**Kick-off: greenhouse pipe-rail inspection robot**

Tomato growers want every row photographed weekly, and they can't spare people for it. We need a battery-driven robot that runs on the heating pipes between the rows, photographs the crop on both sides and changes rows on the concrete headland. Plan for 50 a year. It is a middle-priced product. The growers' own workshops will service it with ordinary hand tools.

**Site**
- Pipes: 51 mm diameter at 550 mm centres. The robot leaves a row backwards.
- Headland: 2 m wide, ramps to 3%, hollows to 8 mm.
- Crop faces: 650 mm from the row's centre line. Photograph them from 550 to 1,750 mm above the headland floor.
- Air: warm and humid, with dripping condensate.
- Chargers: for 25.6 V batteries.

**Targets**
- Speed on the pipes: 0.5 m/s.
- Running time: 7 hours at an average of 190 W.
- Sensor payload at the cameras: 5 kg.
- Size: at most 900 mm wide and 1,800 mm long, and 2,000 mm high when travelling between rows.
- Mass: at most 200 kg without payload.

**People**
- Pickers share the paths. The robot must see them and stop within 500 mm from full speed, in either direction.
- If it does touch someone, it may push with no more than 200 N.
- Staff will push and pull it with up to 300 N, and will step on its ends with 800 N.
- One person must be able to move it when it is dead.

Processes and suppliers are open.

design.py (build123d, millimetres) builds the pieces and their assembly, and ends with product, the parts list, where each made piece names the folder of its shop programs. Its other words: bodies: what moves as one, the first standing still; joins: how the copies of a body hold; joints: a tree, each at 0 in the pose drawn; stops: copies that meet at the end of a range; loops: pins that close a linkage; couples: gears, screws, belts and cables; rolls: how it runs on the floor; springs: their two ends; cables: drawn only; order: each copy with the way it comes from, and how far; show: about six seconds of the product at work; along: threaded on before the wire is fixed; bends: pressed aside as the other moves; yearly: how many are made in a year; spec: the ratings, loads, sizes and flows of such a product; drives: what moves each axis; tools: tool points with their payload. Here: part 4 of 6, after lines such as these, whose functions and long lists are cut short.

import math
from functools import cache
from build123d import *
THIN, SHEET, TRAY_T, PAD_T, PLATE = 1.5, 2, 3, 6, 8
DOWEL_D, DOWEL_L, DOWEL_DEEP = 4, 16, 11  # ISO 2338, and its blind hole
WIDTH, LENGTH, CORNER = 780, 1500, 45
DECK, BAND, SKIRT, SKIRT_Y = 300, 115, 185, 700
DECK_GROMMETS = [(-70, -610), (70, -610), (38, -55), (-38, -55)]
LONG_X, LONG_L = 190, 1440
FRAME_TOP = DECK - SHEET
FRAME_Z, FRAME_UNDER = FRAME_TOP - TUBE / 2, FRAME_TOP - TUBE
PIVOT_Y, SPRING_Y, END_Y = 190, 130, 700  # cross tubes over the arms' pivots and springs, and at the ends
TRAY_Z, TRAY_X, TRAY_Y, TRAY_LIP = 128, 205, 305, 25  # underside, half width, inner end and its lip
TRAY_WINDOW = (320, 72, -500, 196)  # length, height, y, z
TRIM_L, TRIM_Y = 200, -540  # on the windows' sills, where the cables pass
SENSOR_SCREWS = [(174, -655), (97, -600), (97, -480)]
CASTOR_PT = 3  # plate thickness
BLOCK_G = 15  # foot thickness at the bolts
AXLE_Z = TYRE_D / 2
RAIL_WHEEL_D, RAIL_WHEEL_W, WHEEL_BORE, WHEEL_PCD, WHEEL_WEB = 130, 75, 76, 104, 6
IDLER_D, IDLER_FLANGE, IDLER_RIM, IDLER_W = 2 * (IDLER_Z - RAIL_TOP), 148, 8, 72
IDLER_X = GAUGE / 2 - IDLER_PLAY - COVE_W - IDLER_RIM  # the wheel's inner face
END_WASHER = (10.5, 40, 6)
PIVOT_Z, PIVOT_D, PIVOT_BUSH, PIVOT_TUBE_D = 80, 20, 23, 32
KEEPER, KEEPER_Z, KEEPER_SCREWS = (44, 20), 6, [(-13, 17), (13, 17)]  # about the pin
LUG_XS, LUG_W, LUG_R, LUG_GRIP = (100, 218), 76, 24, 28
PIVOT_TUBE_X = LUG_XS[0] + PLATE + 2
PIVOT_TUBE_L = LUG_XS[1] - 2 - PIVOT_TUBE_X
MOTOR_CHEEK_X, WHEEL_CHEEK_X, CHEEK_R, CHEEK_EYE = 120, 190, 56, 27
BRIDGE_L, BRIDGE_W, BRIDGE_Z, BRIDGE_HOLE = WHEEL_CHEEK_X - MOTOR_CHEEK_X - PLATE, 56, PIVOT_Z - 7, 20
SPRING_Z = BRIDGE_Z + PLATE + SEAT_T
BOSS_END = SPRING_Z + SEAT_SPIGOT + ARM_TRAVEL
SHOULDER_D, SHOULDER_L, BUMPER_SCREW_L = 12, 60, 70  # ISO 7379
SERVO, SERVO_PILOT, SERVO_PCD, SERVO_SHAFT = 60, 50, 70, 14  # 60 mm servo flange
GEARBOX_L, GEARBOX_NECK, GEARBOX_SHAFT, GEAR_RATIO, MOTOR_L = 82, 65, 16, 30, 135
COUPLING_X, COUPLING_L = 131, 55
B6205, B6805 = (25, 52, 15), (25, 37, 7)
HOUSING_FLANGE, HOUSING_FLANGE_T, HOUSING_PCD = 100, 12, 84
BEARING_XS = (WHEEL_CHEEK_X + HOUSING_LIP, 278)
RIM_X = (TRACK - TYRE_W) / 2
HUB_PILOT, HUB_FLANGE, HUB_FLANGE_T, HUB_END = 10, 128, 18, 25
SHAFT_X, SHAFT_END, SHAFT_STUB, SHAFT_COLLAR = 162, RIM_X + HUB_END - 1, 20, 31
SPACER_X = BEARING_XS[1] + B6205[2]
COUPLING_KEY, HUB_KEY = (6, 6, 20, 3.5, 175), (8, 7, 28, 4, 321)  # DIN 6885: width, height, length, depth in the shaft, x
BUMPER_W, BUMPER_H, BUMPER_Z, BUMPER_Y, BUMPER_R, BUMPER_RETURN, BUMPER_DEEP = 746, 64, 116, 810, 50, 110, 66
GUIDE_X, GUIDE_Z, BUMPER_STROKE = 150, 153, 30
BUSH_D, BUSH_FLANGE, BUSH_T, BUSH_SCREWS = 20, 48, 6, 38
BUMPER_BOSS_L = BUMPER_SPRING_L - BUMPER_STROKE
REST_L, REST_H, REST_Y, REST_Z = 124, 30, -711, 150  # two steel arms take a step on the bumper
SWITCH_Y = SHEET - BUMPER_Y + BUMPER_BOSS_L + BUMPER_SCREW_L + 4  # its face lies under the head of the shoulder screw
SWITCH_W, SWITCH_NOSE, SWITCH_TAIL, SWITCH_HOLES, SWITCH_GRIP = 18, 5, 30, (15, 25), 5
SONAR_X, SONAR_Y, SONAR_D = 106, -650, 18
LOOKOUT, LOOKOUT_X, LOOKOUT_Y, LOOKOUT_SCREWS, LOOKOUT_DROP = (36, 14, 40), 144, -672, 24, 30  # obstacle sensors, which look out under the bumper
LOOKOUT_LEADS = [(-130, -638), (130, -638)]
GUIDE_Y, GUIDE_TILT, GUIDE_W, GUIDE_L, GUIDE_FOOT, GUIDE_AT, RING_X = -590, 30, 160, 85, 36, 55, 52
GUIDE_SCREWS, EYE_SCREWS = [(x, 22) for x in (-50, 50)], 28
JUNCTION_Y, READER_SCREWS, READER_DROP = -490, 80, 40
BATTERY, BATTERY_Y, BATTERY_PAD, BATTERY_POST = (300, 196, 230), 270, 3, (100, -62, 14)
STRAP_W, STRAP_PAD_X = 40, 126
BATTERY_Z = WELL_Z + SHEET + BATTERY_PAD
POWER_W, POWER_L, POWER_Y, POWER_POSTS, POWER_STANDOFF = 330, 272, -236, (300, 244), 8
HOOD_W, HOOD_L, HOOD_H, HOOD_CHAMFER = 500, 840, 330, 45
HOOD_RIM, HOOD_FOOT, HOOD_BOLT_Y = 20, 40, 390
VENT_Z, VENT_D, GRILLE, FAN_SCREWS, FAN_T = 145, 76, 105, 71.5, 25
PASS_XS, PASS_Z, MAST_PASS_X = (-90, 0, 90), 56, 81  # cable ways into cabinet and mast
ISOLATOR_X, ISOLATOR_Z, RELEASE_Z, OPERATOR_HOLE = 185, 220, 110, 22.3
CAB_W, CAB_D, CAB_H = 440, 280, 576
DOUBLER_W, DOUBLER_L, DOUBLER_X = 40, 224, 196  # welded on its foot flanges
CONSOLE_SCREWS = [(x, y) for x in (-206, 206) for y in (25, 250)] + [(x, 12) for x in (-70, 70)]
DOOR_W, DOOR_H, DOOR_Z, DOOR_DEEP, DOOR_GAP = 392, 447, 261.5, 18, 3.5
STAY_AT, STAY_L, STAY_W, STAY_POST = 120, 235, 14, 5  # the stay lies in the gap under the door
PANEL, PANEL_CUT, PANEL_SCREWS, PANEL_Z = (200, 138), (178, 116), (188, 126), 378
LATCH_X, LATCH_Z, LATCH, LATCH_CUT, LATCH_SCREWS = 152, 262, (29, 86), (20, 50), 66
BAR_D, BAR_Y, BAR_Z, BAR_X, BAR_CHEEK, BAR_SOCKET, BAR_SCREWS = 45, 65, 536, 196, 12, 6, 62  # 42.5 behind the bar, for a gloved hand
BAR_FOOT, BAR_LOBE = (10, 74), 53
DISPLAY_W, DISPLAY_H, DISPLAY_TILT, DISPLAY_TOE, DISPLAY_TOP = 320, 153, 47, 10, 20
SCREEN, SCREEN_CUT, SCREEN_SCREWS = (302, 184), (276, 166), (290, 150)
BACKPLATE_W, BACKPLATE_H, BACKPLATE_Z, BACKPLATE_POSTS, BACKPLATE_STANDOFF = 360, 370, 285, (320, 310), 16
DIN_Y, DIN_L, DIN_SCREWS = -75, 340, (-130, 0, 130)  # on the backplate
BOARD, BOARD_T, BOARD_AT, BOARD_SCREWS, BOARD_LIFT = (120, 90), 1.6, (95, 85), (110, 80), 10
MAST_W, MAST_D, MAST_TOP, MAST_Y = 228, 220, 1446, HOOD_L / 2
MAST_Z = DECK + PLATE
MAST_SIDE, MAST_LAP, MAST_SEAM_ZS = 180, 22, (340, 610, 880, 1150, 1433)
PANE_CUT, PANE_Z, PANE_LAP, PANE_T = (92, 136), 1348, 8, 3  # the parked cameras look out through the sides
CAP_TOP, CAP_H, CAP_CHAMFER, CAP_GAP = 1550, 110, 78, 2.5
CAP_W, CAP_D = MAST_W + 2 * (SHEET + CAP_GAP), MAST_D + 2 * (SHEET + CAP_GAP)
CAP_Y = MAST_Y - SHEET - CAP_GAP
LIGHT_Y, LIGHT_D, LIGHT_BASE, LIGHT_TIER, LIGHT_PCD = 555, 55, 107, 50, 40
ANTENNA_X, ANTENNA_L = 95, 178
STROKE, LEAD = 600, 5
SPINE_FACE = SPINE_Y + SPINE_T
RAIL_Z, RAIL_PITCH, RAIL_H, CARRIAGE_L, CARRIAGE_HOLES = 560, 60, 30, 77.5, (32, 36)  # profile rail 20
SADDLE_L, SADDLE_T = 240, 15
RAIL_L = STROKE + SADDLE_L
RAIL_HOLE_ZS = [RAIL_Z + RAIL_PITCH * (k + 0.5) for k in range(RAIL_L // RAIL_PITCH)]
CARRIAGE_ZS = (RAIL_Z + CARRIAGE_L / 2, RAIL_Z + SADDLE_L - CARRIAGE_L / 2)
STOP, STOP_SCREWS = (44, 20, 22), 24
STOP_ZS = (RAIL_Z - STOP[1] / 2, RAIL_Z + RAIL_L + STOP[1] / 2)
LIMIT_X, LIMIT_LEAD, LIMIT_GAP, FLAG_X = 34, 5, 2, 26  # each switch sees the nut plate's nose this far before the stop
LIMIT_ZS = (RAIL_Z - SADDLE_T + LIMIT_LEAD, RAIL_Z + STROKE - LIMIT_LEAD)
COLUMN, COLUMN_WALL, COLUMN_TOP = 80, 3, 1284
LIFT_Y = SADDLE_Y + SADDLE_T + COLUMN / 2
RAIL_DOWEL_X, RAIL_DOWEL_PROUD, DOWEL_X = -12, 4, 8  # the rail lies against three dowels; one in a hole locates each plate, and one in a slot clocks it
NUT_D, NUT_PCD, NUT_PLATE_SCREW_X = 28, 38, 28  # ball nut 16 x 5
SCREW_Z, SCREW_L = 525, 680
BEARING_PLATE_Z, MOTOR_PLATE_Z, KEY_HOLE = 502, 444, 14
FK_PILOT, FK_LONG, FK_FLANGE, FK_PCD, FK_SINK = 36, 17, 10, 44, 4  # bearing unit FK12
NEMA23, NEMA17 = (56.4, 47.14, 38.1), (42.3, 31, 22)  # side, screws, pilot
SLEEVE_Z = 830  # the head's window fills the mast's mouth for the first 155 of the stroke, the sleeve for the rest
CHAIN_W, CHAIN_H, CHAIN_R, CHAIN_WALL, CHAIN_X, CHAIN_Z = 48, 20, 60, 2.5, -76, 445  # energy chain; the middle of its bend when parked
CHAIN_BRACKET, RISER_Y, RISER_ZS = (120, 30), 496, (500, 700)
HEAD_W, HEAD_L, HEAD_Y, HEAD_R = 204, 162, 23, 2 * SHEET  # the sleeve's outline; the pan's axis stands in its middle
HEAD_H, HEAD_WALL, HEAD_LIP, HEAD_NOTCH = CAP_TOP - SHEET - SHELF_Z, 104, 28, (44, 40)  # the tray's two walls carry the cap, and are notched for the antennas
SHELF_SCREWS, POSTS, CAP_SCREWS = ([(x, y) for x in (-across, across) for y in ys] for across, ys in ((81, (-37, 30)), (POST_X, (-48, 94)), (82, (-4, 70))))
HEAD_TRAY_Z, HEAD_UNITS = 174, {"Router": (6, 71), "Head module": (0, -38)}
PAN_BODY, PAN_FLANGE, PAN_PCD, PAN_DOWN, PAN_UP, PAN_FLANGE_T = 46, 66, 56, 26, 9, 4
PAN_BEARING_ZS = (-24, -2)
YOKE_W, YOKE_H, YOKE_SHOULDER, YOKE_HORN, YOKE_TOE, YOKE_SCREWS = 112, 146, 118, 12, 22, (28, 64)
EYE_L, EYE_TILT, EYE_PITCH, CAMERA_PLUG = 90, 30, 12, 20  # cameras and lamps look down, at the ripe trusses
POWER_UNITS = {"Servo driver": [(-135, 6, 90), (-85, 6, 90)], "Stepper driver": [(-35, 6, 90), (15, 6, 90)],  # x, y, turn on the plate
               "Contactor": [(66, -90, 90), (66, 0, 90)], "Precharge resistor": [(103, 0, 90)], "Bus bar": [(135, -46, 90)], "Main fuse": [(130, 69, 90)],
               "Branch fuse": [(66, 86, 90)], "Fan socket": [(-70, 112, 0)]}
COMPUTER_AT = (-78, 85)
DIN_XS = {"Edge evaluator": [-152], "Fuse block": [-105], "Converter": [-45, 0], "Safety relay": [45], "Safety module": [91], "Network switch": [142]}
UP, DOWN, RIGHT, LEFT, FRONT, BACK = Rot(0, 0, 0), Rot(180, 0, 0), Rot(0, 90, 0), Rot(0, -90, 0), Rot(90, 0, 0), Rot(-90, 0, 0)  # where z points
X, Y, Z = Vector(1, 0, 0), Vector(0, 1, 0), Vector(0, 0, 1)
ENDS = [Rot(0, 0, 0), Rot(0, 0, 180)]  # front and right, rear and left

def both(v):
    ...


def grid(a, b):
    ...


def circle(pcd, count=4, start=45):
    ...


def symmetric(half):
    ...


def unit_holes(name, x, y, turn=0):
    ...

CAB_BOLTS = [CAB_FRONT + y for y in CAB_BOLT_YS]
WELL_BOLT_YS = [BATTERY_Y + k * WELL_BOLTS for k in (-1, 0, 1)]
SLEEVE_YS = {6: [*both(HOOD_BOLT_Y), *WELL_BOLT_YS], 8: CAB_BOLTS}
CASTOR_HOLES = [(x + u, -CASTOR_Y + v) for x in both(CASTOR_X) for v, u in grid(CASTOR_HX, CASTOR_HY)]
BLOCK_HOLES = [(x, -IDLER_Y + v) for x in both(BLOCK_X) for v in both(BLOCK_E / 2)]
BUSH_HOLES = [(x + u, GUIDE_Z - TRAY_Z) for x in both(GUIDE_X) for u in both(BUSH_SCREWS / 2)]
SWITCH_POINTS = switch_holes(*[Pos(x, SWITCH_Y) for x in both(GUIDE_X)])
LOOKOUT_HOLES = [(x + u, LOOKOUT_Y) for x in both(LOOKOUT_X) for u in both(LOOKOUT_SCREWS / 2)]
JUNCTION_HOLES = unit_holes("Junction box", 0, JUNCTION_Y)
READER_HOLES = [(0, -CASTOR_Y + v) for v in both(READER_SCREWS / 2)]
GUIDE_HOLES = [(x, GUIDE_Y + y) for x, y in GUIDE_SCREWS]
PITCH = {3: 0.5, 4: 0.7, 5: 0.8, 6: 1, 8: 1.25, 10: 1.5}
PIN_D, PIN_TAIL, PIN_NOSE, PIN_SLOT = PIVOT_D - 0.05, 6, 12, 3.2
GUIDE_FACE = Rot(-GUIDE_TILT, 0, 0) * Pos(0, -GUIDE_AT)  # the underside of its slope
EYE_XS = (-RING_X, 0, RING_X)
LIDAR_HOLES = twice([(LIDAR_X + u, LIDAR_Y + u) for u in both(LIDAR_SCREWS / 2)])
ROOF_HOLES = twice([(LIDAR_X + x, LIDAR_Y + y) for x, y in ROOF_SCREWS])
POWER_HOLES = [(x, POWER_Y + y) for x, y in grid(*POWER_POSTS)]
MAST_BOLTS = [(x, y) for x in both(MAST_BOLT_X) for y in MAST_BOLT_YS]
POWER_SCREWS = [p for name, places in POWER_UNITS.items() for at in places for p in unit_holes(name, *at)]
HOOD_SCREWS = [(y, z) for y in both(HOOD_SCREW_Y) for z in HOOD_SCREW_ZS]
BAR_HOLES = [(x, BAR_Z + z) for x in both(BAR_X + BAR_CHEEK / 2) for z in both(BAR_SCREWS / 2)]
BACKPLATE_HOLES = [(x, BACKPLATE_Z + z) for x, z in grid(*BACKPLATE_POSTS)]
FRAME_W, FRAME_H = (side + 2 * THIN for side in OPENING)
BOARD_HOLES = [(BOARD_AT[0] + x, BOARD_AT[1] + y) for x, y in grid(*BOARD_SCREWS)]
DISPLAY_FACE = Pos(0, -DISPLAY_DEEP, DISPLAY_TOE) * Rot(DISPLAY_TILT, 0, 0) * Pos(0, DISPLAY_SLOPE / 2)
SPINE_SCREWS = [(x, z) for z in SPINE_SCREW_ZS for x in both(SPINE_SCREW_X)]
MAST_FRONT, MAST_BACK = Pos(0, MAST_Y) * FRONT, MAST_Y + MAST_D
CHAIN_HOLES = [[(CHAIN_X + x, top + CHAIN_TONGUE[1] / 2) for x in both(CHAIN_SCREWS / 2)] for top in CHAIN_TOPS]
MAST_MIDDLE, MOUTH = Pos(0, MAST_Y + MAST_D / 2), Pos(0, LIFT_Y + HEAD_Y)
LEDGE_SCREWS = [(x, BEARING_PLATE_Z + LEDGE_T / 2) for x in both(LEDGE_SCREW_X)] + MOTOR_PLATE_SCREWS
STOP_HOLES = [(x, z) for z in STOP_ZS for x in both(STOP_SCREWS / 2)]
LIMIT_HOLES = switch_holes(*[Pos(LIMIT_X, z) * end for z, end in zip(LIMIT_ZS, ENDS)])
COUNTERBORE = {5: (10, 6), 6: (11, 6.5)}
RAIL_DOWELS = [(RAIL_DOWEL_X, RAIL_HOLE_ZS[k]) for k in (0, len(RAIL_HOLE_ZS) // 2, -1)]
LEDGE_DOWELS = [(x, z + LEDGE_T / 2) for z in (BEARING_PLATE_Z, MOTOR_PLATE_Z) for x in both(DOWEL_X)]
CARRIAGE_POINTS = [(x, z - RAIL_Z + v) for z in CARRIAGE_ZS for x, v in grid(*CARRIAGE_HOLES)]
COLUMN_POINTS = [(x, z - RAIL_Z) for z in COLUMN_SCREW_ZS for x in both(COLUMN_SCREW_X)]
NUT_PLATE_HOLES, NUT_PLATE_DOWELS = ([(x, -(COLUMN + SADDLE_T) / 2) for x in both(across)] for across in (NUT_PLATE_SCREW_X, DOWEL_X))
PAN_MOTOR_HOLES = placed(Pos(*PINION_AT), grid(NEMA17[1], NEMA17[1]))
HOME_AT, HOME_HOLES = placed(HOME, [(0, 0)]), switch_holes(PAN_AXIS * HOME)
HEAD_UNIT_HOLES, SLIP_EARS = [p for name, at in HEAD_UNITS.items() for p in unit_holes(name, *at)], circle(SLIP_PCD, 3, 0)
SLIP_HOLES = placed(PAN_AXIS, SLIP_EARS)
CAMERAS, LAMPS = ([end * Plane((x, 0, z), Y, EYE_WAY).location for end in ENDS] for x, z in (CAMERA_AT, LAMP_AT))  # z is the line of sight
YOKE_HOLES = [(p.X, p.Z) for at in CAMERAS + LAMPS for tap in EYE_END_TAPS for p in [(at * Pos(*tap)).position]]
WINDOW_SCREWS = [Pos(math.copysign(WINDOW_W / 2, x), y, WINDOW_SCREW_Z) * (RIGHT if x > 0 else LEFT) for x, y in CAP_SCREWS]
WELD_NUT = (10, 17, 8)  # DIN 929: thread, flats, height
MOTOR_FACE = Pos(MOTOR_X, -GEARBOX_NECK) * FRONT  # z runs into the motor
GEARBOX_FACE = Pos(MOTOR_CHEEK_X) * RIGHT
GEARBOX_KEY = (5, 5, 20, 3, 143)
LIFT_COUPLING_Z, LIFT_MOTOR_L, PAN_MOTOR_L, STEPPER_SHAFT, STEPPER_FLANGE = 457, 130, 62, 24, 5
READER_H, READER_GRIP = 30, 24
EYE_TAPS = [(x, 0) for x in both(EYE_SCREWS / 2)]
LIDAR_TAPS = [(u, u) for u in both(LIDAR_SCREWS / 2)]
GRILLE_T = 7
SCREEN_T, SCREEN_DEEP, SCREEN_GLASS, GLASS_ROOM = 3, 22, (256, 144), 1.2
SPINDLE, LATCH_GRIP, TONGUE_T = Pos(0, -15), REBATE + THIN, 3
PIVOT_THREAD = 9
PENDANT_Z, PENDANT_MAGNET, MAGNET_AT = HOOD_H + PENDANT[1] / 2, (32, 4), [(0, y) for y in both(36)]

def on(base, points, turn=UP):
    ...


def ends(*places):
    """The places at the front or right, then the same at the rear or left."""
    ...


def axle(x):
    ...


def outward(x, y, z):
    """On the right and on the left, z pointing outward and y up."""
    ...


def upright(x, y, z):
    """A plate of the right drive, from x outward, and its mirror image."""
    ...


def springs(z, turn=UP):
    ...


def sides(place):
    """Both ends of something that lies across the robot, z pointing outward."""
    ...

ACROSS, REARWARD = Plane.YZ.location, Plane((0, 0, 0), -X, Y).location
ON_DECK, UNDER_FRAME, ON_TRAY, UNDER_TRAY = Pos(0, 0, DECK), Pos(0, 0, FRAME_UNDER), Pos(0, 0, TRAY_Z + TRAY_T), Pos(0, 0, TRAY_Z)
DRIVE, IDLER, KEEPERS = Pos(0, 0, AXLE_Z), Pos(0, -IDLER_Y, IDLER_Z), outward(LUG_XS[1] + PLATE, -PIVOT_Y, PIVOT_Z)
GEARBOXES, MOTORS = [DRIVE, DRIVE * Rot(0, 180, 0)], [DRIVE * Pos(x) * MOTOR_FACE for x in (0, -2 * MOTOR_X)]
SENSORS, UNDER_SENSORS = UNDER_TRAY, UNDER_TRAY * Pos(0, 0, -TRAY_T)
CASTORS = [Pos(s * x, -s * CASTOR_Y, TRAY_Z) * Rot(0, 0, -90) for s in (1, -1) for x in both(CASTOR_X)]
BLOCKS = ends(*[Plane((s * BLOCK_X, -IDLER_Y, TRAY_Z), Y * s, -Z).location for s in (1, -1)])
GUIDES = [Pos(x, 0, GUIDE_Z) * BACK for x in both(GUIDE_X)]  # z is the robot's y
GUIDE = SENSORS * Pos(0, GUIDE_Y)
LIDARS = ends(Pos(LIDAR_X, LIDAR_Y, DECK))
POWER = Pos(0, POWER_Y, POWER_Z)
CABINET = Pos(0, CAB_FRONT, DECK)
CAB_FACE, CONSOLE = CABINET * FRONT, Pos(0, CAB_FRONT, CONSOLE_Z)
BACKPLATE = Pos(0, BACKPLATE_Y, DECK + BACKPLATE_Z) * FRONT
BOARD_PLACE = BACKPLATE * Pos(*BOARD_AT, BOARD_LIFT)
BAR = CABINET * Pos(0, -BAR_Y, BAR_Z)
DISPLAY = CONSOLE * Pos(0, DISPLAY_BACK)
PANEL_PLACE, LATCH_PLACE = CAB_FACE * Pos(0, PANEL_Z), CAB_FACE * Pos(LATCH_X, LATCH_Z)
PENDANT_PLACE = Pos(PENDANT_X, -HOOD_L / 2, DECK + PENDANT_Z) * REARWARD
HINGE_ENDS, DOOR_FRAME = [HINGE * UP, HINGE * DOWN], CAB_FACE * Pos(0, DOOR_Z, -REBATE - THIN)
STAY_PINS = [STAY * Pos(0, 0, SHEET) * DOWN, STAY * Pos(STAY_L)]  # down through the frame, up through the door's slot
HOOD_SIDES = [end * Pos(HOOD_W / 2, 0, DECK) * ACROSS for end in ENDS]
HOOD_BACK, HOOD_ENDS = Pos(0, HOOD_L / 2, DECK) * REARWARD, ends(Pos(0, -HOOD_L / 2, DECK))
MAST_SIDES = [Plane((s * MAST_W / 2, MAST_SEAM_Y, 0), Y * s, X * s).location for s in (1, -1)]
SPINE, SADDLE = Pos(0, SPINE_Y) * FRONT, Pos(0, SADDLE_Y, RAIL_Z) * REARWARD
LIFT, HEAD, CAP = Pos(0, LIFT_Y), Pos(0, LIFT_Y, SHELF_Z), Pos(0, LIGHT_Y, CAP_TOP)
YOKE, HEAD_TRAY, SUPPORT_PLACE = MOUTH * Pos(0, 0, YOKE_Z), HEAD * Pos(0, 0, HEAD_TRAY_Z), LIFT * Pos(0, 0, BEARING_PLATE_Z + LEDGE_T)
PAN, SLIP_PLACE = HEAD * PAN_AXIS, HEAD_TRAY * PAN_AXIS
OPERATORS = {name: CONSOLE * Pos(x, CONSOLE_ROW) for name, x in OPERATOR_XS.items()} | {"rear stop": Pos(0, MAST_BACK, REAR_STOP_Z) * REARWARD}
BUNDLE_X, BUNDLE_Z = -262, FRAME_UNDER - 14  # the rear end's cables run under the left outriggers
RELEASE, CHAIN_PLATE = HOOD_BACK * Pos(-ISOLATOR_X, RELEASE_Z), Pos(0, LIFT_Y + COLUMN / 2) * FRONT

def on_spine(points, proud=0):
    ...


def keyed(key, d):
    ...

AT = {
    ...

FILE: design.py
    "Bumper rest": ends(*upright(TRAY_X, REST_Y, REST_Z)),
    "Pivot lug": [upright(x, -PIVOT_Y, PIVOT_Z)[k] for k in (0, 1) for x in LUG_XS],
    "Spring boss": springs(FRAME_UNDER, DOWN),
    "Small sleeve": on(UNDER_FRAME, [(x, y) for y in SLEEVE_YS[6] for x in both(LONG_X)]),
    "Large sleeve": on(UNDER_FRAME, [(x, y) for y in SLEEVE_YS[8] for x in both(LONG_X)] + MAST_BOLTS),
    "Weld nut M10": ends(*on(ON_TRAY, BLOCK_HOLES)),
    "Sensor plate": ends(SENSORS),
    "Sensor plate screw": ends(*on(UNDER_SENSORS, symmetric(SENSOR_SCREWS), DOWN)),
    "Junction nut": ends(*on(UNDER_SENSORS, JUNCTION_HOLES, DOWN)),
    "Bracket nut": ends(*on(UNDER_SENSORS, GUIDE_HOLES, DOWN)),
    "Bush nut": ends(*on(Pos(0, TRAY_T - END_Y, TRAY_Z) * FRONT, BUSH_HOLES, DOWN)),
    "Tray nut": ends(*on(ON_TRAY, READER_HOLES + symmetric(SENSOR_SCREWS))),
    "Edge trim": ends(*[Pos(x, TRIM_Y, TRAY_WINDOW[3] - TRAY_WINDOW[1] / 2) for x in both(TRAY_X - TRAY_T / 2)]),
    # castors and idlers
    "Castor plate": CASTORS, "Castor fork": CASTORS, "Castor wheel": CASTORS,
    "Castor screw": ends(*on(ON_TRAY, CASTOR_HOLES)),
    "Castor nut": ends(*on(UNDER_TRAY * Pos(0, 0, -CASTOR_PT), CASTOR_HOLES, DOWN)),
    "Idler axle": ends(IDLER * RIGHT),
    "Idler wheel": ends(*[side * Pos(0, 0, IDLER_X) for side in sides(IDLER)]),
    "Idler washer": ends(*[side * Pos(0, 0, IDLER_X + IDLER_W) for side in sides(IDLER)]),
    "Idler screw": ends(*[side * Pos(0, 0, IDLER_X + IDLER_W + END_WASHER[2]) for side in sides(IDLER)]),
    "Block housing": BLOCKS, "Block outer ring": BLOCKS, "Block inner ring": BLOCKS,
    "Block washer": ends(*on(UNDER_TRAY * Pos(0, 0, -BLOCK_G), BLOCK_HOLES, DOWN)),
    "Block screw": ends(*on(UNDER_TRAY * Pos(0, 0, -BLOCK_G - 2), BLOCK_HOLES, DOWN)),
    # drives
    "Motor cheek": upright(MOTOR_CHEEK_X, 0, AXLE_Z),
    "Wheel cheek": upright(WHEEL_CHEEK_X, 0, AXLE_Z),
    "Pivot tube": outward(PIVOT_TUBE_X, -PIVOT_Y, PIVOT_Z),
    "Spring bridge": springs(BRIDGE_Z),
    "Coupling tube": ends(axle(MOTOR_CHEEK_X + PLATE)),
    "Pivot bush": [at * end for at in outward(PIVOT_TUBE_X, -PIVOT_Y, PIVOT_Z) for end in (Pos(0, 0, PIVOT_TUBE_L), DOWN)],
    "Pivot pin": outward(LUG_XS[0] - PIN_TAIL, -PIVOT_Y, PIVOT_Z),
    "Pin keeper": KEEPERS,
    "Keeper screw": [at * Pos(*p, TRAY_T) for at in KEEPERS for p in KEEPER_SCREWS],
    "Spring seat": springs(BRIDGE_Z + PLATE),
    "Drive spring": springs(SPRING_Z),
    "Droop screw": springs(BOSS_END, DOWN),
    "Droop washer": springs(BOSS_END - SHOULDER_L),
    "Gearbox case": GEARBOXES, "Gearbox output": ends(DRIVE), "Gearbox input": GEARBOXES,
    "Gearbox screw": ends(*on(axle(MOTOR_CHEEK_X + PLATE), circle(SERVO_PCD))),
    "Drive motor": MOTORS, "Drive rotor": MOTORS,
    "Motor screw": [at * Pos(*p, 8) for at in MOTORS for p in circle(SERVO_PCD)],
    "Gearbox key": ends(keyed(GEARBOX_KEY, GEARBOX_SHAFT)),
    "Jaw coupling": ends(axle(COUPLING_X)),
    "Coupling key": ends(keyed(COUPLING_KEY, SHAFT_STUB)),
    "Drive shaft": ends(axle(0)),
    "Wheel bearing inner": ends(*map(axle, BEARING_XS)), "Wheel bearing outer": ends(*map(axle, BEARING_XS)),
    "Bearing housing": ends(axle(WHEEL_CHEEK_X)),
    "Housing circlip": ends(axle(SPACER_X + 0.05)),
    "Housing screw": ends(*on(axle(WHEEL_CHEEK_X + PLATE + HOUSING_FLANGE_T), circle(HOUSING_PCD, start=0))),
    "Wheel spacer": ends(axle(SPACER_X)),
    "Hub key": ends(keyed(HUB_KEY, B6205[0])),
    "Wheel hub": ends(axle(RIM_X)), "Tyre": ends(axle(RIM_X)), "Wheel centre": ends(axle(RIM_X)),
    "Wheel screw": ends(*on(axle(RIM_X + HUB_FLANGE_T + WHEEL_WEB), circle(WHEEL_PCD, start=0))),
    "Rail wheel": ends(axle(RIM_X - RAIL_WHEEL_W)),
    "Rail tread": ends(axle(RIM_X - RAIL_WHEEL_W)),
    "Rail wheel washer": ends(*on(axle(RIM_X - RAIL_WHEEL_W), circle(WHEEL_PCD), DOWN)),
    "Rail wheel screw": ends(*on(axle(RIM_X - RAIL_WHEEL_W - 1.6), circle(WHEEL_PCD), DOWN)),
    "Hub washer": ends(axle(RIM_X + HUB_END)), "Hub screw": ends(axle(RIM_X + HUB_END + END_WASHER[2])),
    # bumpers and floor sensors
    "Bumper face": ends(Pos(0, -BUMPER_Y, BUMPER_Z)),
    "Bumper plate": ends(*[Pos(0, -BUMPER_Y, BUMPER_Z + z) for z in (0, BUMPER_H - THIN)]),
    "Bumper boss": ends(*[g * Pos(0, 0, SHEET - BUMPER_Y) for g in GUIDES]),
    "Bumper stirrup": ends(*[Pos(x, SHEET - BUMPER_Y, BUMPER_Z) for x in both(TRAY_X + PLATE / 2)]),
    "Bumper spring": ends(*[g * Pos(0, 0, SHEET - BUMPER_Y) for g in GUIDES]),
    "Bumper bush": ends(*[g * Pos(0, 0, -END_Y - BUSH_T) for g in GUIDES]),
    "Bush screw": ends(*on(Pos(0, -END_Y - BUSH_T, TRAY_Z) * FRONT, BUSH_HOLES)),
    "Bumper screw": ends(*[g * Pos(0, 0, SHEET - BUMPER_Y + BUMPER_BOSS_L) for g in GUIDES]),
    "Bumper switch": ends(*on(SENSORS, [(x, SWITCH_Y) for x in both(GUIDE_X)])),
    "Switch screw": ends(*on(SENSORS * Pos(0, 0, SWITCH_GRIP), SWITCH_POINTS)),
    "Ultrasonic sensor": ends(*on(SENSORS, [(x, SONAR_Y) for x in both(SONAR_X)])),
    "Sensor nut": ends(*on(UNDER_SENSORS, [(x, SONAR_Y) for x in both(SONAR_X)], DOWN)),
    "Obstacle sensor": ends(*on(UNDER_SENSORS, [(x, LOOKOUT_Y) for x in both(LOOKOUT_X)])),
    "Obstacle screw": ends(*on(UNDER_SENSORS * Pos(0, 0, -SWITCH_GRIP), LOOKOUT_HOLES, DOWN)),
    "Plate grommet": ends(*on(SENSORS, LOOKOUT_LEADS)),
    "Guide bracket": ends(GUIDE),
    "Bracket screw": ends(*on(GUIDE * Pos(0, 0, SHEET), GUIDE_SCREWS)),
    "Guide camera": ends(GUIDE * GUIDE_FACE),
    "Ring light": ends(*on(GUIDE * GUIDE_FACE, [(x, 0) for x in both(RING_X)])),
    "Guide screw": ends(*on(GUIDE * GUIDE_FACE, [(x + u, 0, SHEET) for x in EYE_XS for u, _ in EYE_TAPS])),
    "Junction box": ends(SENSORS * Pos(0, JUNCTION_Y)),
    "Junction screw": ends(*on(SENSORS * Pos(0, 0, 3), JUNCTION_HOLES)),
    "Reader spacer": on(UNDER_TRAY, READER_HOLES, DOWN),
    "Reader screw": on(UNDER_TRAY * Pos(0, 0, -READER_DROP - READER_GRIP), READER_HOLES, DOWN),
    "Cable clip": [Pos(BUNDLE_X, y, FRAME_UNDER) * DOWN for y in both(PIVOT_Y)],
    "Riser clip": [Pos(SHEET - MAST_W / 2, RISER_Y, z) * ACROSS for z in RISER_ZS],
    # deck
    "End band": ends(Pos(0, -LENGTH / 2, DECK)),
    "Deck grommet": on(ON_DECK, DECK_GROMMETS),
    "Deck clinch nut": on(Pos(0, 0, FRAME_TOP), ROOF_HOLES, DOWN),
    "Deck standoff": on(Pos(0, 0, FRAME_TOP), POWER_HOLES),
    "Lidar base": LIDARS, "Lidar window": LIDARS, "Lidar hood": LIDARS,
    "Lidar screw": on(Pos(0, 0, FRAME_TOP), LIDAR_HOLES, DOWN),
    "Lidar hood screw": on(ON_DECK * Pos(0, 0, TRAY_T), ROOF_HOLES),
    # battery, power plate and hood
    "Tray bolt": on(ON_DECK * Pos(0, 0, SHEET), [(x, y) for y in WELL_BOLT_YS[::2] for x in both(LONG_X)]),
    "Strap bolt": on(ON_DECK * Pos(0, 0, 2 * SHEET), [(x, BATTERY_Y) for x in both(LONG_X)]),
    "Strap pad": [Pos(x, BATTERY_Y, BATTERY_Z + BATTERY[2]) for x in both(STRAP_PAD_X)],
    **{name: [POWER * Pos(x, y) * Rot(0, 0, turn) for x, y, turn in places] for name, places in POWER_UNITS.items()},
    "Driver screw": on(POWER * Pos(0, 0, 3), POWER_SCREWS),
    "Power plate screw": on(POWER, grid(*POWER_POSTS)),
    "Hood bolt": ends(*on(ON_DECK * Pos(0, 0, SHEET), [(x, -HOOD_BOLT_Y) for x in both(LONG_X)])),
    "Hood rim": HOOD_ENDS, "Hood gasket": HOOD_ENDS,
    "Hood clinch nut": [side * Pos(y, z, -2 * SHEET) * DOWN for side in HOOD_SIDES for y, z in HOOD_SCREWS],
    "Hood screw": [side * Pos(y, z) for side in HOOD_SIDES for y, z in HOOD_SCREWS],
    "Fan grille": [side * Pos(0, VENT_Z) for side in HOOD_SIDES],
    "Grille screw": [side * Pos(y, VENT_Z + z, GRILLE_T) for side in HOOD_SIDES for y, z in grid(FAN_SCREWS, FAN_SCREWS)],
    "Grille nut": [side * Pos(y, VENT_Z + z, -SHEET - FAN_T) * DOWN for side in HOOD_SIDES for y, z in grid(FAN_SCREWS, FAN_SCREWS)],
    "Fan": [HOOD_SIDES[0] * Pos(0, VENT_Z, -SHEET) * DOWN, HOOD_SIDES[1] * Pos(0, VENT_Z, -SHEET - FAN_T)],  # the right one blows out, the left one in
    "Wall grommet": [Pos(x, SHEET - HOOD_L / 2, DECK + PASS_Z) * BACK for x in PASS_XS] + [Pos(x, HOOD_L / 2 - SHEET, DECK + PASS_Z) * FRONT for x in both(MAST_PASS_X)],
    # cabinet
    "Foot doubler": [CABINET * Pos(0, CAB_D / 2, THIN) * end * Pos(DOUBLER_X) for end in ENDS],
    "Cabinet bolt": on(ON_DECK * Pos(0, 0, THIN + PLATE), [(x, y) for y in CAB_BOLTS for x in both(LONG_X)]),
    "Console nut": on(CABINET * Pos(0, 0, CAB_H - THIN), CONSOLE_SCREWS, DOWN),
    "Bar nut": on(CAB_FACE * Pos(0, 0, -THIN), BAR_HOLES, DOWN),
    "Backplate standoff": on(Pos(0, -HOOD_L / 2, DECK) * FRONT, BACKPLATE_HOLES),
    "Backplate screw": on(BACKPLATE, grid(*BACKPLATE_POSTS)),
    "Computer": [BACKPLATE * Pos(*COMPUTER_AT)],
    "Computer screw": on(BACKPLATE * Pos(0, 0, 3), unit_holes("Computer", *COMPUTER_AT)),
    "DIN rail screw": on(BACKPLATE, [(x, DIN_Y, 1) for x in DIN_SCREWS]),
    **{name: [BACKPLATE * Pos(x, DIN_Y) * Rot(0, 0, 90) for x in xs] for name, xs in DIN_XS.items()},
    "Board standoff": on(BACKPLATE, BOARD_HOLES),
    "Board screw": on(BOARD_PLACE * Pos(0, 0, BOARD_T), grid(*BOARD_SCREWS)),
    "Panel screw": on(PANEL_PLACE * Pos(0, 0, -THIN), grid(*PANEL_SCREWS), DOWN),
    "Latch screw": on(LATCH_PLACE, [(0, y, -THIN) for y in both(LATCH_SCREWS / 2)], DOWN),
    "Seal lip": [DOOR_FRAME * Pos(0, 0, THIN) * end for end in ENDS],
    "Pivot nut": [at * Pos(0, 0, FRAME_H / 2) for at in HINGE_ENDS],
    "Pivot screw": [at * Pos(0, 0, DOOR_H / 2 + PIVOT_THREAD + 0.1) for at in HINGE_ENDS],
    "Stay standoff": STAY_PINS,
    "Stay washer": [at * Pos(0, 0, STAY_POST) for at in STAY_PINS],
    "Stay screw": [at * Pos(0, 0, STAY_POST + 0.5) for at in STAY_PINS],
    "Pendant magnet": on(PENDANT_PLACE, MAGNET_AT),
    "Bar cheek": [Plane((BAR * Pos(s * (BAR_X + BAR_CHEEK))).position, Y, X * -s).location for s in (1, -1)],
    "Bar screw": on(CAB_FACE * Pos(0, 0, BAR_FOOT[0]), BAR_HOLES),
    "Console spacer": on(CABINET * Pos(0, 0, CAB_H), CONSOLE_SCREWS),
    "Console washer": on(CONSOLE, CONSOLE_SCREWS),
    "Console screw": on(CONSOLE * Pos(0, 0, 0.8), CONSOLE_SCREWS),
    "Display cheek": [DISPLAY * Pos(x) * ACROSS for x in (-DISPLAY_W / 2, DISPLAY_W / 2 - THIN)],
    "Display clinch nut": on(DISPLAY * DISPLAY_FACE * Pos(0, 0, -THIN), grid(*SCREEN_SCREWS), DOWN),
    "Display screw": on(DISPLAY * DISPLAY_FACE * Pos(0, 0, SCREEN_T), grid(*SCREEN_SCREWS)),
    "Stop button": [OPERATORS["stop"], OPERATORS["rear stop"]],
    "Operator bezel": list(OPERATORS.values()),
    "Contact block": [OPERATORS[name] for name in ("start", "stop", "rear stop")],
    "Wide contact block": [OPERATORS[name] for name in ("joystick", "selector")],
    "Operator nut": [at * Pos(0, 0, -SHEET if name == "rear stop" else -THIN) * DOWN for name, at in OPERATORS.items()]
    + [HOOD_BACK * Pos(-ISOLATOR_X, ISOLATOR_Z), HOOD_BACK * Pos(ISOLATOR_X, ISOLATOR_Z, -SHEET) * DOWN, RELEASE * Pos(0, 0, -SHEET) * DOWN],
    # mast, lift and head
    "Mast bolt": on(Pos(0, 0, MAST_Z), MAST_BOLTS),
    "Mast clinch nut": [side * Pos(0, z, -SHEET) * DOWN for side in MAST_SIDES for z in MAST_SEAM_ZS],
    "Mast screw": [side * Pos(0, z, SHEET) for side in MAST_SIDES for z in MAST_SEAM_ZS],
    "Spine screw": on(MAST_FRONT, SPINE_SCREWS),
    "Mast pane": outward(MAST_W / 2 - SHEET - PANE_T, LIFT_Y + HEAD_Y, PANE_Z),
    "Spine dowel": on_spine(RAIL_DOWELS, RAIL_DOWEL_PROUD - DOWEL_L) + on_spine(LEDGE_DOWELS, -DOWEL_L / 2),
    "Saddle dowel": on(LIFT * Pos(0, 0, RAIL_Z - DOWEL_L / 2), NUT_PLATE_DOWELS),
    "Sleeve half": [MOUTH * Pos(0, 0, SLEEVE_Z) * end for end in ENDS],
    "Chain screw": on(MAST_FRONT, CHAIN_HOLES[0]),
    "Chain bracket screw": on(CHAIN_PLATE * Pos(0, 0, -TRAY_T), CHAIN_HOLES[1], DOWN),
    "Shelf screw": on(HEAD, SHELF_SCREWS),
    "Guide carriage": [Plane((0, SPINE_FACE, z), Z, Y).location for z in CARRIAGE_ZS],
    "Rail screw": on_spine([(0, z) for z in RAIL_HOLE_ZS], 9),
    "Lift stop": on_spine([(0, z) for z in STOP_ZS]),
    "Stop screw": on_spine(STOP_HOLES, STOP[2] - COUNTERBORE[5][1]),
    "Limit switch": [at * end for at, end in zip(on_spine([(LIMIT_X, z) for z in LIMIT_ZS]), ENDS)],
    "Limit screw": on_spine(LIMIT_HOLES, SWITCH_GRIP),
    "Saddle screw": on(SADDLE * Pos(0, 0, SADDLE_T - COUNTERBORE[5][1]), CARRIAGE_POINTS),
    "Column screw": on(SADDLE * Pos(0, 0, SADDLE_T + COLUMN_WALL), COLUMN_POINTS),
    "Nut plate screw": on(LIFT * Pos(0, 0, RAIL_Z - SADDLE_T), NUT_PLATE_HOLES, DOWN),
    "Ball nut screw": on(LIFT * Pos(0, 0, RAIL_Z - SADDLE_T - 10), circle(NUT_PCD), DOWN),
    "Ledge screw": on(SPINE * Pos(0, 0, -COUNTERBORE[6][1]), LEDGE_SCREWS),
    "Support screw": on(SUPPORT_PLACE * Pos(0, 0, FK_FLANGE - FK_SINK), circle(FK_PCD)),
    "Lift motor screw": on(LIFT * Pos(0, 0, MOTOR_PLATE_Z - STEPPER_FLANGE), grid(NEMA23[1], NEMA23[1]), DOWN),
    "Pan bearing inner": [PAN * Pos(0, 0, z) for z in PAN_BEARING_ZS], "Pan bearing outer": [PAN * Pos(0, 0, z) for z in PAN_BEARING_ZS],
    "Pan housing screw": on(PAN * Pos(0, 0, PAN_FLANGE_T), circle(PAN_PCD)),
    "Pan motor screw": on(HEAD, PAN_MOTOR_HOLES),
    "Home screw": on(HEAD * Pos(0, 0, SWITCH_GRIP), HOME_HOLES),
    "Yoke screw": on(YOKE * Pos(0, 0, SHEET), grid(*YOKE_SCREWS)),
    "Camera yoke": [YOKE * end for end in ENDS],
    "Crop camera": [YOKE * at for at in CAMERAS],
    "Crop lamp": [YOKE * at for at in LAMPS],
    "Camera screw": [YOKE * end * Pos(0, -EYE_L / 2 - SHEET) * FRONT * Pos(*p) for end in ENDS for p in YOKE_HOLES],
    **{name: [HEAD_TRAY * Pos(*at, TRAY_T)] for name, at in HEAD_UNITS.items()},
    "Router nut": on(HEAD_TRAY, HEAD_UNIT_HOLES, DOWN) + on(HEAD_TRAY * Pos(0, 0, TRAY_T), SLIP_HOLES),
    "Router screw": on(HEAD_TRAY * Pos(0, 0, TRAY_T + 3), HEAD_UNIT_HOLES) + on(HEAD_TRAY * Pos(0, 0, -3), SLIP_HOLES, DOWN),
    "Head post": on(HEAD * Pos(0, 0, HEAD_TRAY_Z / 2), POSTS),
    "Post screw": on(HEAD * Pos(0, 0, -PAD_T), POSTS, DOWN) + on(HEAD_TRAY * Pos(0, 0, TRAY_T), POSTS),
    "Window nut": [HEAD * at * Pos(0, 0, -SHEET - TRAY_T) * DOWN for at in WINDOW_SCREWS],
    "Window washer": [HEAD * at for at in WINDOW_SCREWS],
    "Window screw": [HEAD * at * Pos(0, 0, 0.8) for at in WINDOW_SCREWS],
    "Head tray nut": on(HEAD * Pos(0, 0, HEAD_H - TRAY_T), CAP_SCREWS, DOWN),
    "Cap screw": on(LIFT * Pos(0, 0, CAP_TOP), CAP_SCREWS),
    "Cap side": [Pos(x, CAP_Y, CAP_TOP) * ACROSS for x in (-CAP_W / 2 - SHEET, CAP_W / 2)],
    "Light screw": on(CAP * Pos(0, 0, -SHEET), circle(LIGHT_PCD), DOWN),
    "Antenna": on(CAP, [(x, 0) for x in both(ANTENNA_X)]),
    "Antenna nut": on(CAP, [(x, 0, -SHEET) for x in both(ANTENNA_X)], DOWN),
}


# ---------------------------------------------------------------- pieces

S235, DC01, GALVANISED = "mild steel S235", "steel DC01", "galvanised steel DX51D"
ALU, ALU_SHEET, ACETAL = "aluminium 6061-T6", "aluminium 5052-H32", "acetal (POM)"
BLUE, ORANGE, FRAME_PAINT = "#1b4a80 paint", "#f0622d paint", "dark grey paint"
SPRINGY = {"flexible": True}


def xyz(v):
    return [round(c, 4) for c in (v.position if isinstance(v, Location) else v)]


def made(folder, material, finish):
    return {"folder": folder, "material": material, "finish": finish}


def standard(name):
    return {"bought": name}


def plated(name):
    return {"bought": name, "finish": "zinc steel"}


def locked(name):
    return plated(f"{name} with locking patch")


def bought(name, material, finish, grams, threads=None):
    return {"bought": name, "material": material, "finish": finish, "grams": grams} | ({"threads": threads} if threads else {})


def thread(d, pitch, z0, z1, male=False, on=UP):
    return [{"male": male, "d": d, "pitch": pitch, "from": xyz(on * Pos(0, 0, z0)), "to": xyz(on * Pos(0, 0, z1))}]


def tapped(m, points, deep, on=UP):
    return [t for p in points for t in thread(m, PITCH[m], 0, -deep, on=on * Pos(*p))]


WIDE_WASHER = bought("shaft end washer M10, 40 x 6", "steel", "zinc steel", 55)
DROOP_SCREW, BUMPER_SCREW = (bought(f"shoulder screw 12 x {length}, M10, ISO 7379, 12.9, with locking patch", "steel", "blackened steel", grams, thread(10, 1.5, -3, -16, male=True))
                             for length, grams in ((SHOULDER_L, 76), (BUMPER_SCREW_L, 85)))
CABLE_CLIP = bought("self-adhesive cable clip for a 23 mm bundle", "PA6", "black plastic", 3)
SMALL_GROMMET = bought("rubber grommet for a 12 mm hole, 12 x 6, 3 mm panel", "rubber", "black rubber", 1) | SPRINGY
BARREL_THREAD = thread(22, 1.5, -12, 0, male=True)
CASTOR = "swivel castor, top plate 100 x 85, 100 x 32 polyurethane, 150 kg"
BLOCK = "pillow block UCP205, shaft 25, 36.5 high, bolts 105 apart"
FLOOR_WHEEL = "drive wheel 200 x 50, polyurethane on a steel centre, bore 76, four holes on 104, 400 kg"

GEARBOX = f"right-angle planetary gearbox, 60 mm flange, {GEAR_RATIO}:1, 25 N m, clamp hub"
SERVO_MOTOR = "servo motor 24 V 200 W, 0.64 N m, 3000 rpm, 60 mm flange, with encoder, and brake with hand release"
LIDAR_UNIT = "safety-rated 2D lidar 60 x 60, 270 degrees, 24 V 4 W, four field sets on two input pairs, two OSSD outputs, Ethernet"
CHAIN = f"energy chain 15 x 43, bend radius {CHAIN_R}, 850 long, with end brackets and strain relief combs"
SLIP_RING = "capsule slip ring 22 mm with driving arm, two PoE Ethernet channels and four rings of 2 A"
TOUCH_PANEL = "7-inch touch panel 24 V 5 W, RS-485"
MONITOR = "11.6-inch panel-mount monitor 24 V 8 W, HDMI"
DOOR_LATCH = "flush quarter-turn cabinet lock 86 x 29 with detents"
ROCKER = "clamp-on thumb rocker for a 45 mm bar, Hall sensor 5 V, sprung to its middle"
PROFILE_RAIL = f"profile rail 20 x {RAIL_L} with two carriages"
BALL_SCREW = f"ball screw 16 x {LEAD}, {SCREW_L} long, machined ends, with flange nut"
SUPPORT = "ball screw support unit FK12, two angular contact bearings"
LIFT_MOTOR = "closed-loop stepper motor NEMA 23, 24 V 4 A, 1.2 N m, with encoder and brake"
PAN_MOTOR = "closed-loop stepper motor NEMA 17, 24 V 1.7 A, 0.42 N m, with encoder"
STACK_LIGHT = "LED stack light 55 mm, three tiers and buzzer, 24 V 4 W"

PIECES = {
    "Long tube": made("long_tube", S235, FRAME_PAINT),
    "Cross tube": made("cross_tube", S235, FRAME_PAINT),
    "Mast tube": made("mast_tube", S235, FRAME_PAINT),
    "Outrigger": made("outrigger", S235, FRAME_PAINT),
    "End tray": made("end_tray", S235, FRAME_PAINT),
    "Bumper rest": made("bumper_rest", S235, FRAME_PAINT),
    "Pivot lug": made("pivot_lug", S235, FRAME_PAINT),
    "Spring boss": made("spring_boss", S235, FRAME_PAINT),
    "Small sleeve": made("small_sleeve", S235, FRAME_PAINT),
    "Large sleeve": made("large_sleeve", S235, FRAME_PAINT),
    "Weld nut M10": bought("hexagon weld nut M10, DIN 929", S235, FRAME_PAINT, 10, thread(10, 1.5, 0, WELD_NUT[2])),
    "Junction nut": standard("CLINCH M4"),
    "Bracket nut": standard("CLINCH M5"),
    "Sensor plate": made("sensor_plate", GALVANISED, "zinc steel"),
    "Sensor plate screw": locked("ISO4762 M5x8"),
    "Bush nut": standard("CLINCH M4"),
    "Tray nut": standard("CLINCH M5"),
    "Edge trim": bought("clip-on edge trim for 3 mm sheet, 200 long", "PVC", "black plastic", 10),
    "Tube plug": bought("ribbed plug for square tube 40 x 40 x 2", "HDPE", "black plastic", 8),
    "Castor plate": bought(CASTOR, "zinc steel", "zinc steel", 295),
    "Castor fork": bought(CASTOR, "zinc steel", "zinc steel", 304),
    "Castor wheel": bought(CASTOR, "rubber", "grey", 198),
    "Castor screw": plated("ISO4762 M8x16"),
    "Castor nut": bought("serrated flange nut M8, class 8, zinc plated, DIN 6923", "steel", "zinc steel", 8, thread(8, 1.25, 0, 8)),
    "Idler axle": made("idler_axle", "steel C45", "zinc steel"),
    "Idler wheel": made("idler_wheel", ACETAL, "#2b2b2b plastic"),
    "Idler washer": WIDE_WASHER,
    "Idler screw": locked("ISO4762 M10x25"),
    "Block housing": bought(BLOCK, "cast iron", "green paint", 610),
    "Block outer ring": bought(BLOCK, "bearing steel 100Cr6 with rubber seals", "bright steel", 105),
    "Block inner ring": bought(BLOCK, "bearing steel 100Cr6", "bright steel", 86),
    "Block washer": standard("ISO7089 M10"),
    "Block screw": locked("ISO4762 M10x30"),
    "Motor cheek": made("motor_cheek", S235, "zinc steel"),
    "Wheel cheek": made("wheel_cheek", S235, "zinc steel"),
    "Pivot tube": made("pivot_tube", S235, "zinc steel"),
    "Spring bridge": made("spring_bridge", S235, "zinc steel"),
    "Coupling tube": made("coupling_tube", S235, "zinc steel"),
    "Pivot bush": bought("flanged plain bush 20 E10 x 23 x 21.5, flange 30, acetal with PTFE", ACETAL, "dark grey plastic", 4),
    "Pivot pin": made("pivot_pin", "stainless steel 303", "stainless steel"),
    "Pin keeper": made("pin_keeper", GALVANISED, "zinc steel"),
    "Keeper screw": locked("ISO4762 M5x10"),
    "Spring seat": made("spring_seat", ALU, "aluminium"),
    "Drive spring": made("drive_spring", "spring steel", "blackened steel"),
    "Droop screw": DROOP_SCREW,
    "Droop washer": bought("large washer ISO 7093 M12 x 37", "steel", "zinc steel", 22),
    "Gearbox case": bought(GEARBOX, "aluminium", "aluminium", 1350, tapped(5, circle(SERVO_PCD), 10, GEARBOX_FACE) + tapped(4, circle(SERVO_PCD), 10, MOTOR_FACE)),
    "Gearbox output": bought(GEARBOX, "steel", "bright steel", 260),
    "Gearbox input": bought(GEARBOX, "steel", "bright steel", 90),
    "Gearbox screw": locked("ISO4762 M5x16"),
    "Drive motor": bought(SERVO_MOTOR, "aluminium", "black paint", 1150),
    "Drive rotor": bought(SERVO_MOTOR, "steel", "bright steel", 350),
    "Motor screw": locked("ISO4762 M4x16"),
    "Gearbox key": bought("parallel key DIN6885 A 5 x 5 x 20", "steel C45", "bright steel", 4),
    "Jaw coupling": bought("jaw coupling 40 x 55 with clamp hubs, keyed bores 16 and 20, 21 N m, 45 N m peak", "aluminium", "aluminium", 150),
    "Coupling key": bought("parallel key DIN6885 A 6 x 6 x 20", "steel C45", "bright steel", 5),
    "Drive shaft": made("drive_shaft", "steel C45", "bright steel"),
    "Wheel bearing inner": standard("BEARING 6205"),
    "Wheel bearing outer": standard("BEARING 6205"),
    "Bearing housing": made("bearing_housing", ALU, "aluminium"),
    "Housing circlip": bought("bore circlip DIN 472 52 x 2, groove 55 x 2.15", "spring steel", "blackened steel", 9),
    "Housing screw": locked("ISO4762 M8x20"),
    "Wheel spacer": made("wheel_spacer", "stainless steel 303", "stainless steel"),
    "Hub key": bought("parallel key DIN6885 A 8 x 7 x 28", "steel C45", "bright steel", 10),
    "Wheel hub": made("wheel_hub", ALU, "aluminium"),
    "Tyre": bought(FLOOR_WHEEL, "TPU", "#7a2a1c plastic", 570),
    "Wheel centre": bought(FLOOR_WHEEL, "steel", "grey paint", 1320),
    "Wheel screw": locked("ISO4762 M8x20"),
    "Rail wheel": made("rail_wheel", ALU, "aluminium"),
    "Rail tread": made("rail_tread", "TPU", "#7a2a1c plastic"),
    "Rail wheel washer": standard("ISO7089 M8"),
    "Rail wheel screw": locked("ISO4762 M8x90"),
    "Hub washer": WIDE_WASHER,
    "Hub screw": locked("ISO4762 M10x25"),
    "Bumper face": made("bumper_face", DC01, ORANGE),
    "Bumper plate": made("bumper_plate", DC01, ORANGE),
    "Bumper boss": made("bumper_boss", S235, ORANGE),
    "Bumper stirrup": made("bumper_stirrup", S235, ORANGE),
    "Bumper spring": made("bumper_spring", "stainless steel 304", "stainless steel"),
    "Bumper bush": made("bumper_bush", ACETAL, "black plastic"),
    "Bush screw": locked("ISO4762 M4x12"),
    "Bumper screw": BUMPER_SCREW,
    "Bumper switch": bought("inductive safety switch 35 x 18 x 14.5, 24 V, two channels, 3 mm", "PBT", "yellow plastic", 20),
    "Switch screw": plated("ISO4762 M3x8"),
    "Ultrasonic sensor": bought("ultrasonic sensor M18, 24 V, 30 to 300 mm", "brass", "nickel", 45, thread(SONAR_D, 1, -12, 0, male=True)),
    "Sensor nut": bought("lock nut M18 x 1", "brass", "nickel", 8, thread(SONAR_D, 1, 0, 4)),
    "Obstacle sensor": bought("safety-rated ultrasonic sensor, beam 34 x 10 degrees, to 2 m, switched ranges, two OSSD outputs, 24 V 1 W", "PBT", "black plastic", 35),
    "Obstacle screw": locked("ISO4762 M3x8"),
    "Plate grommet": SMALL_GROMMET,
    "Guide bracket": made("guide_bracket", GALVANISED, "zinc steel"),
    "Bracket screw": plated("ISO7380 M5x8"),
    "Guide camera": bought("floor guide camera 36 x 36, PoE on an M12 socket, 2 W", "aluminium", "black paint", 70, tapped(3, EYE_TAPS, 6)),
    "Ring light": bought("LED ring light 44 mm, 24 V 2 W", "aluminium", "white paint", 35, tapped(3, EYE_TAPS, 6)),
    "Guide screw": plated("ISO4762 M3x6"),
    "Junction box": bought("sensor junction box, 10 ports, a 7-core signal trunk and an 18-core safety trunk, 24 V 4 A", "PBT", "dark grey plastic", 130),
    "Junction screw": plated("ISO4762 M4x8"),
    "Tag reader": bought("RFID tag reader 100 x 70 x 30, 24 V 2 W, RS-485", "ABS", "black plastic", 220),
    "Reader grommet": SMALL_GROMMET,
    "Reader spacer": bought("nylon spacer 5.3 x 16 x 40", "PA6", "white plastic", 8),
    "Reader screw": locked("ISO4762 M5x70"),
    "Cable clip": CABLE_CLIP,
    "Riser clip": bought("self-adhesive flat cable clip, 44 x 6.6 inside", "PA6", "black plastic", 4),
    "Deck": made("deck", ALU_SHEET, BLUE),
    "End band": made("end_band", ALU_SHEET, BLUE),
    "Deck grommet": bought("rubber grommet for a 40 mm hole, 40 x 32, 2 mm panel", "rubber", "black rubber", 7) | SPRINGY,
    "Deck clinch nut": standard("CLINCH M5"),
    "Deck standoff": standard("STANDOFF M5x8"),
    "Lidar base": bought(LIDAR_UNIT, "aluminium", "#e2e2de paint", 130, tapped(3, LIDAR_TAPS, 6, DOWN * Rot(0, 0, 90))),
    "Lidar window": bought(LIDAR_UNIT, "PC", "#123f4a plastic", 50),
    "Lidar screw": plated("ISO4762 M3x6"),
    "Lidar hood": made("lidar_hood", DC01, BLUE),
    "Lidar hood screw": plated("ISO7380 M5x8"),
    "Battery tray": made("battery_tray", ALU_SHEET, "aluminium"),
    "Battery pad": made("battery_pad", "rubber EPDM", "black rubber"),
    "Battery": bought("LiFePO4 battery 25.6 V 60 Ah with protection (BMS, 80 A), thermistor and fused charging port", "ABS", "dark grey plastic", 14500),
    "Battery strap": made("battery_strap", GALVANISED, "zinc steel"),
    "Strap pad": made("strap_pad", "foam", "black foam"),
    "Tray bolt": plated("ISO4762 M6x16"),
    "Strap bolt": plated("ISO4762 M6x20"),
    "Power plate": made("power_plate", ALU_SHEET, "aluminium"),
    "Servo driver": bought("servo driver 20 to 50 V, 12 A, 35 A peak, CAN, two-channel STO input, with brake and encoder outputs", "aluminium", "black paint", 450),
    "Stepper driver": bought("closed-loop stepper driver 20 to 50 V, 5 A, CAN, with brake output and switch inputs", "aluminium", "black paint", 260),
    "Contactor": bought("DC contactor 24 V 80 A with mirror contact", "PA6", "grey plastic", 330),
    "Precharge resistor": bought("aluminium-housed resistor 22 ohm 50 W", "aluminium", "aluminium", 30),
    "Fan socket": bought("terminal block with two keyed fan plugs, 24 V 2 A", "PA6", "grey plastic", 20),
    "Bus bar": bought("two-pole bus bar 100 A with cover", "PA6", "black plastic", 160),
    "Main fuse": bought("MIDI fuse 60 A 32 V in its holder", "PA6", "black plastic", 60),
    "Branch fuse": bought("fuse distributor 32 V 100 A with minus bar, blade fuses 25, 25, 7.5 and 3 A", "PA6", "black plastic", 110),
    "Driver screw": plated("ISO4762 M4x8"),
    "Power plate screw": plated("ISO7380 M5x12"),
    "Hood front": made("hood_front", ALU_SHEET, BLUE),
    "Hood rear": made("hood_rear", ALU_SHEET, BLUE),
    "Hood rim": made("hood_rim", ALU_SHEET, BLUE),
    "Hood gasket": bought("self-adhesive closed-cell EPDM foam tape 12 x 3, 525 long", "foam", "black foam", 3),
    "Hood cover": made("hood_cover", ALU_SHEET, BLUE),
    "Hood bolt": plated("ISO4762 M6x16"),
    "Hood clinch nut": standard("CLINCH M5"),
    "Hood screw": plated("ISO7380 M5x8"),
    "Fan grille": bought("fan grille with filter mat for an 80 mm fan", "ABS", "black plastic", 45),
    "Fan": bought("axial fan 80 x 80 x 25, 24 V 2 W, 64 m3/h", "PBT", "black plastic", 74),
    "Grille screw": plated("ISO7380 M4x40"),
    "Grille nut": standard("ISO10511 M4"),
    "Wall grommet": bought("rubber grommet for a 50 mm hole, 50 x 40, 4 mm panel", "rubber", "black rubber", 12) | SPRINGY,
    "Isolator": bought("battery isolator switch 32 V 100 A", "PA6", "red plastic", 140, thread(22, 1.5, 0, 12, male=True)),
    "Charging socket": bought("charging socket 30 V 20 A with cap", "PA6", "black plastic", 40, thread(22, 1.5, -14, 0, male=True)),
    "Brake release": bought("pull-and-lock T-handle for two Bowden cables, with interlock switch", "PA6", "yellow plastic", 120, thread(22, 1.5, -14, 0, male=True)),
    "Cabinet shell": made("cabinet_shell", DC01, BLUE),
    "Cabinet back": made("cabinet_back", DC01, BLUE),
    "Door frame": made("door_frame", DC01, BLUE),
    "Seal lip": made("seal_lip", DC01, BLUE),
    "Pivot nut": standard("CLINCH M6"),
    "Foot doubler": made("foot_doubler", S235, BLUE),
    "Cabinet bolt": plated("ISO4762 M8x25"),
    "Console nut": standard("CLINCH M4"),
    "Bar nut": standard("CLINCH M4"),
    "Backplate standoff": standard("STANDOFF M5x16"),
    "Backplate": made("backplate", ALU_SHEET, "aluminium"),
    "Backplate screw": plated("ISO7380 M5x12"),
    "Computer": bought("fanless vision computer 24 V 30 W, CAN with terminator, Ethernet, HDMI", "aluminium", "dark grey paint", 1300),
    "Computer screw": plated("ISO4762 M4x8"),
    "DIN rail": bought(f"DIN rail EN 60715 35 x 7.5, {DIN_L} long", "steel", "zinc steel", 113),
    "DIN rail screw": plated("ISO7380 M4x6"),
    "Fuse block": bought("clip-on DIN rail fuse block, five blade fuses 2 to 10 A", "PA6", "grey plastic", 150),
    "Converter": bought("clip-on DIN rail DC/DC converter 18 to 36 V in, 12 to 24 V out, 100 W", "aluminium", "aluminium", 330),
    "Safety relay": bought("clip-on DIN rail configurable safety relay 24 V, eight two-channel inputs, four two-channel outputs with manual or automatic reset, speed monitor for two axes", "PA6", "yellow plastic", 280),
    "Safety module": bought("clip-on DIN rail expansion module for the safety relay, 24 V, twelve two-channel inputs, sixteen outputs", "PA6", "yellow plastic", 220),
    "Edge evaluator": bought("clip-on DIN rail evaluation relay for an 8.2 kilohm safety edge, 24 V, two safety contacts, 15 ms", "PA6", "yellow plastic", 150),
    "Network switch": bought("clip-on DIN rail PoE switch, 8 ports, 12 to 36 V in, 120 W", "steel", "dark grey paint", 420),
    "Controller board": made("controller_board", "FR4", "green"),
    "Board standoff": bought("board spacer M3 x 10, male and female", "brass", "brass", 2, thread(3, 0.5, -6, 0, male=True) + thread(3, 0.5, 4, BOARD_LIFT)),
    "Board screw": plated("ISO4762 M3x6"),
    "Door": made("door", DC01, BLUE),
    "Door gasket": made("door_gasket", "foam", "black foam"),
    "Sign plate": made("sign_plate", ALU_SHEET, "#dfe5e0 paint"),
    "Panel case": bought(TOUCH_PANEL, "ABS", "#1c2228 plastic", 480, tapped(3, grid(*PANEL_SCREWS), 5.5, DOWN)),
    "Panel glass": bought(TOUCH_PANEL, "glass", "#a9cfe6 plastic", 40),
    "Panel screw": plated("ISO4762 M3x6"),
    "Latch case": bought(DOOR_LATCH, "zinc", "#e4e7e6 paint", 110, tapped(4, [(0, y) for y in both(LATCH_SCREWS / 2)], 5.5, DOWN)),
    "Latch barrel": bought(DOOR_LATCH, "zinc", "chrome", 22, thread(4, 0.7, -LATCH_GRIP - TONGUE_T, 9 - LATCH_GRIP - TONGUE_T)),
    "Latch tongue": bought("lock tongue 41 x 18 x 3, square 7", "steel", "zinc steel", 18),
    "Tongue bolt": locked("ISO4017 M4x8"),
    "Tongue washer": bought("large washer ISO 7093 M4 x 12", "steel", "zinc steel", 1),
    "Latch screw": plated("ISO4762 M4x6"),
    "Pivot screw": bought("dog-point set screw M6 x 12, ISO 4028, with locking patch", "stainless steel 304", "stainless steel", 2, thread(6, 1, 0, -PIVOT_THREAD, male=True)),
    "Door stay": made("door_stay", GALVANISED, "zinc steel"),
    "Stay standoff": standard("STANDOFF M3x5"),
    "Stay washer": standard("ISO7089 M3"),
    "Stay pad": standard("NYLON M4"),
    "Stay spring": standard("DIN137 M4"),
    "Stay screw": locked("ISO4762 M3x5"),
    "Push bar": made("push_bar", "aluminium 6063-T6", BLUE),
    "Bar cheek": made("bar_cheek", ALU, BLUE),
    "Bar screw": plated("ISO4762 M4x16"),
    "Rocker sleeve": bought(ROCKER, "PA6", "#16304f plastic", 60),
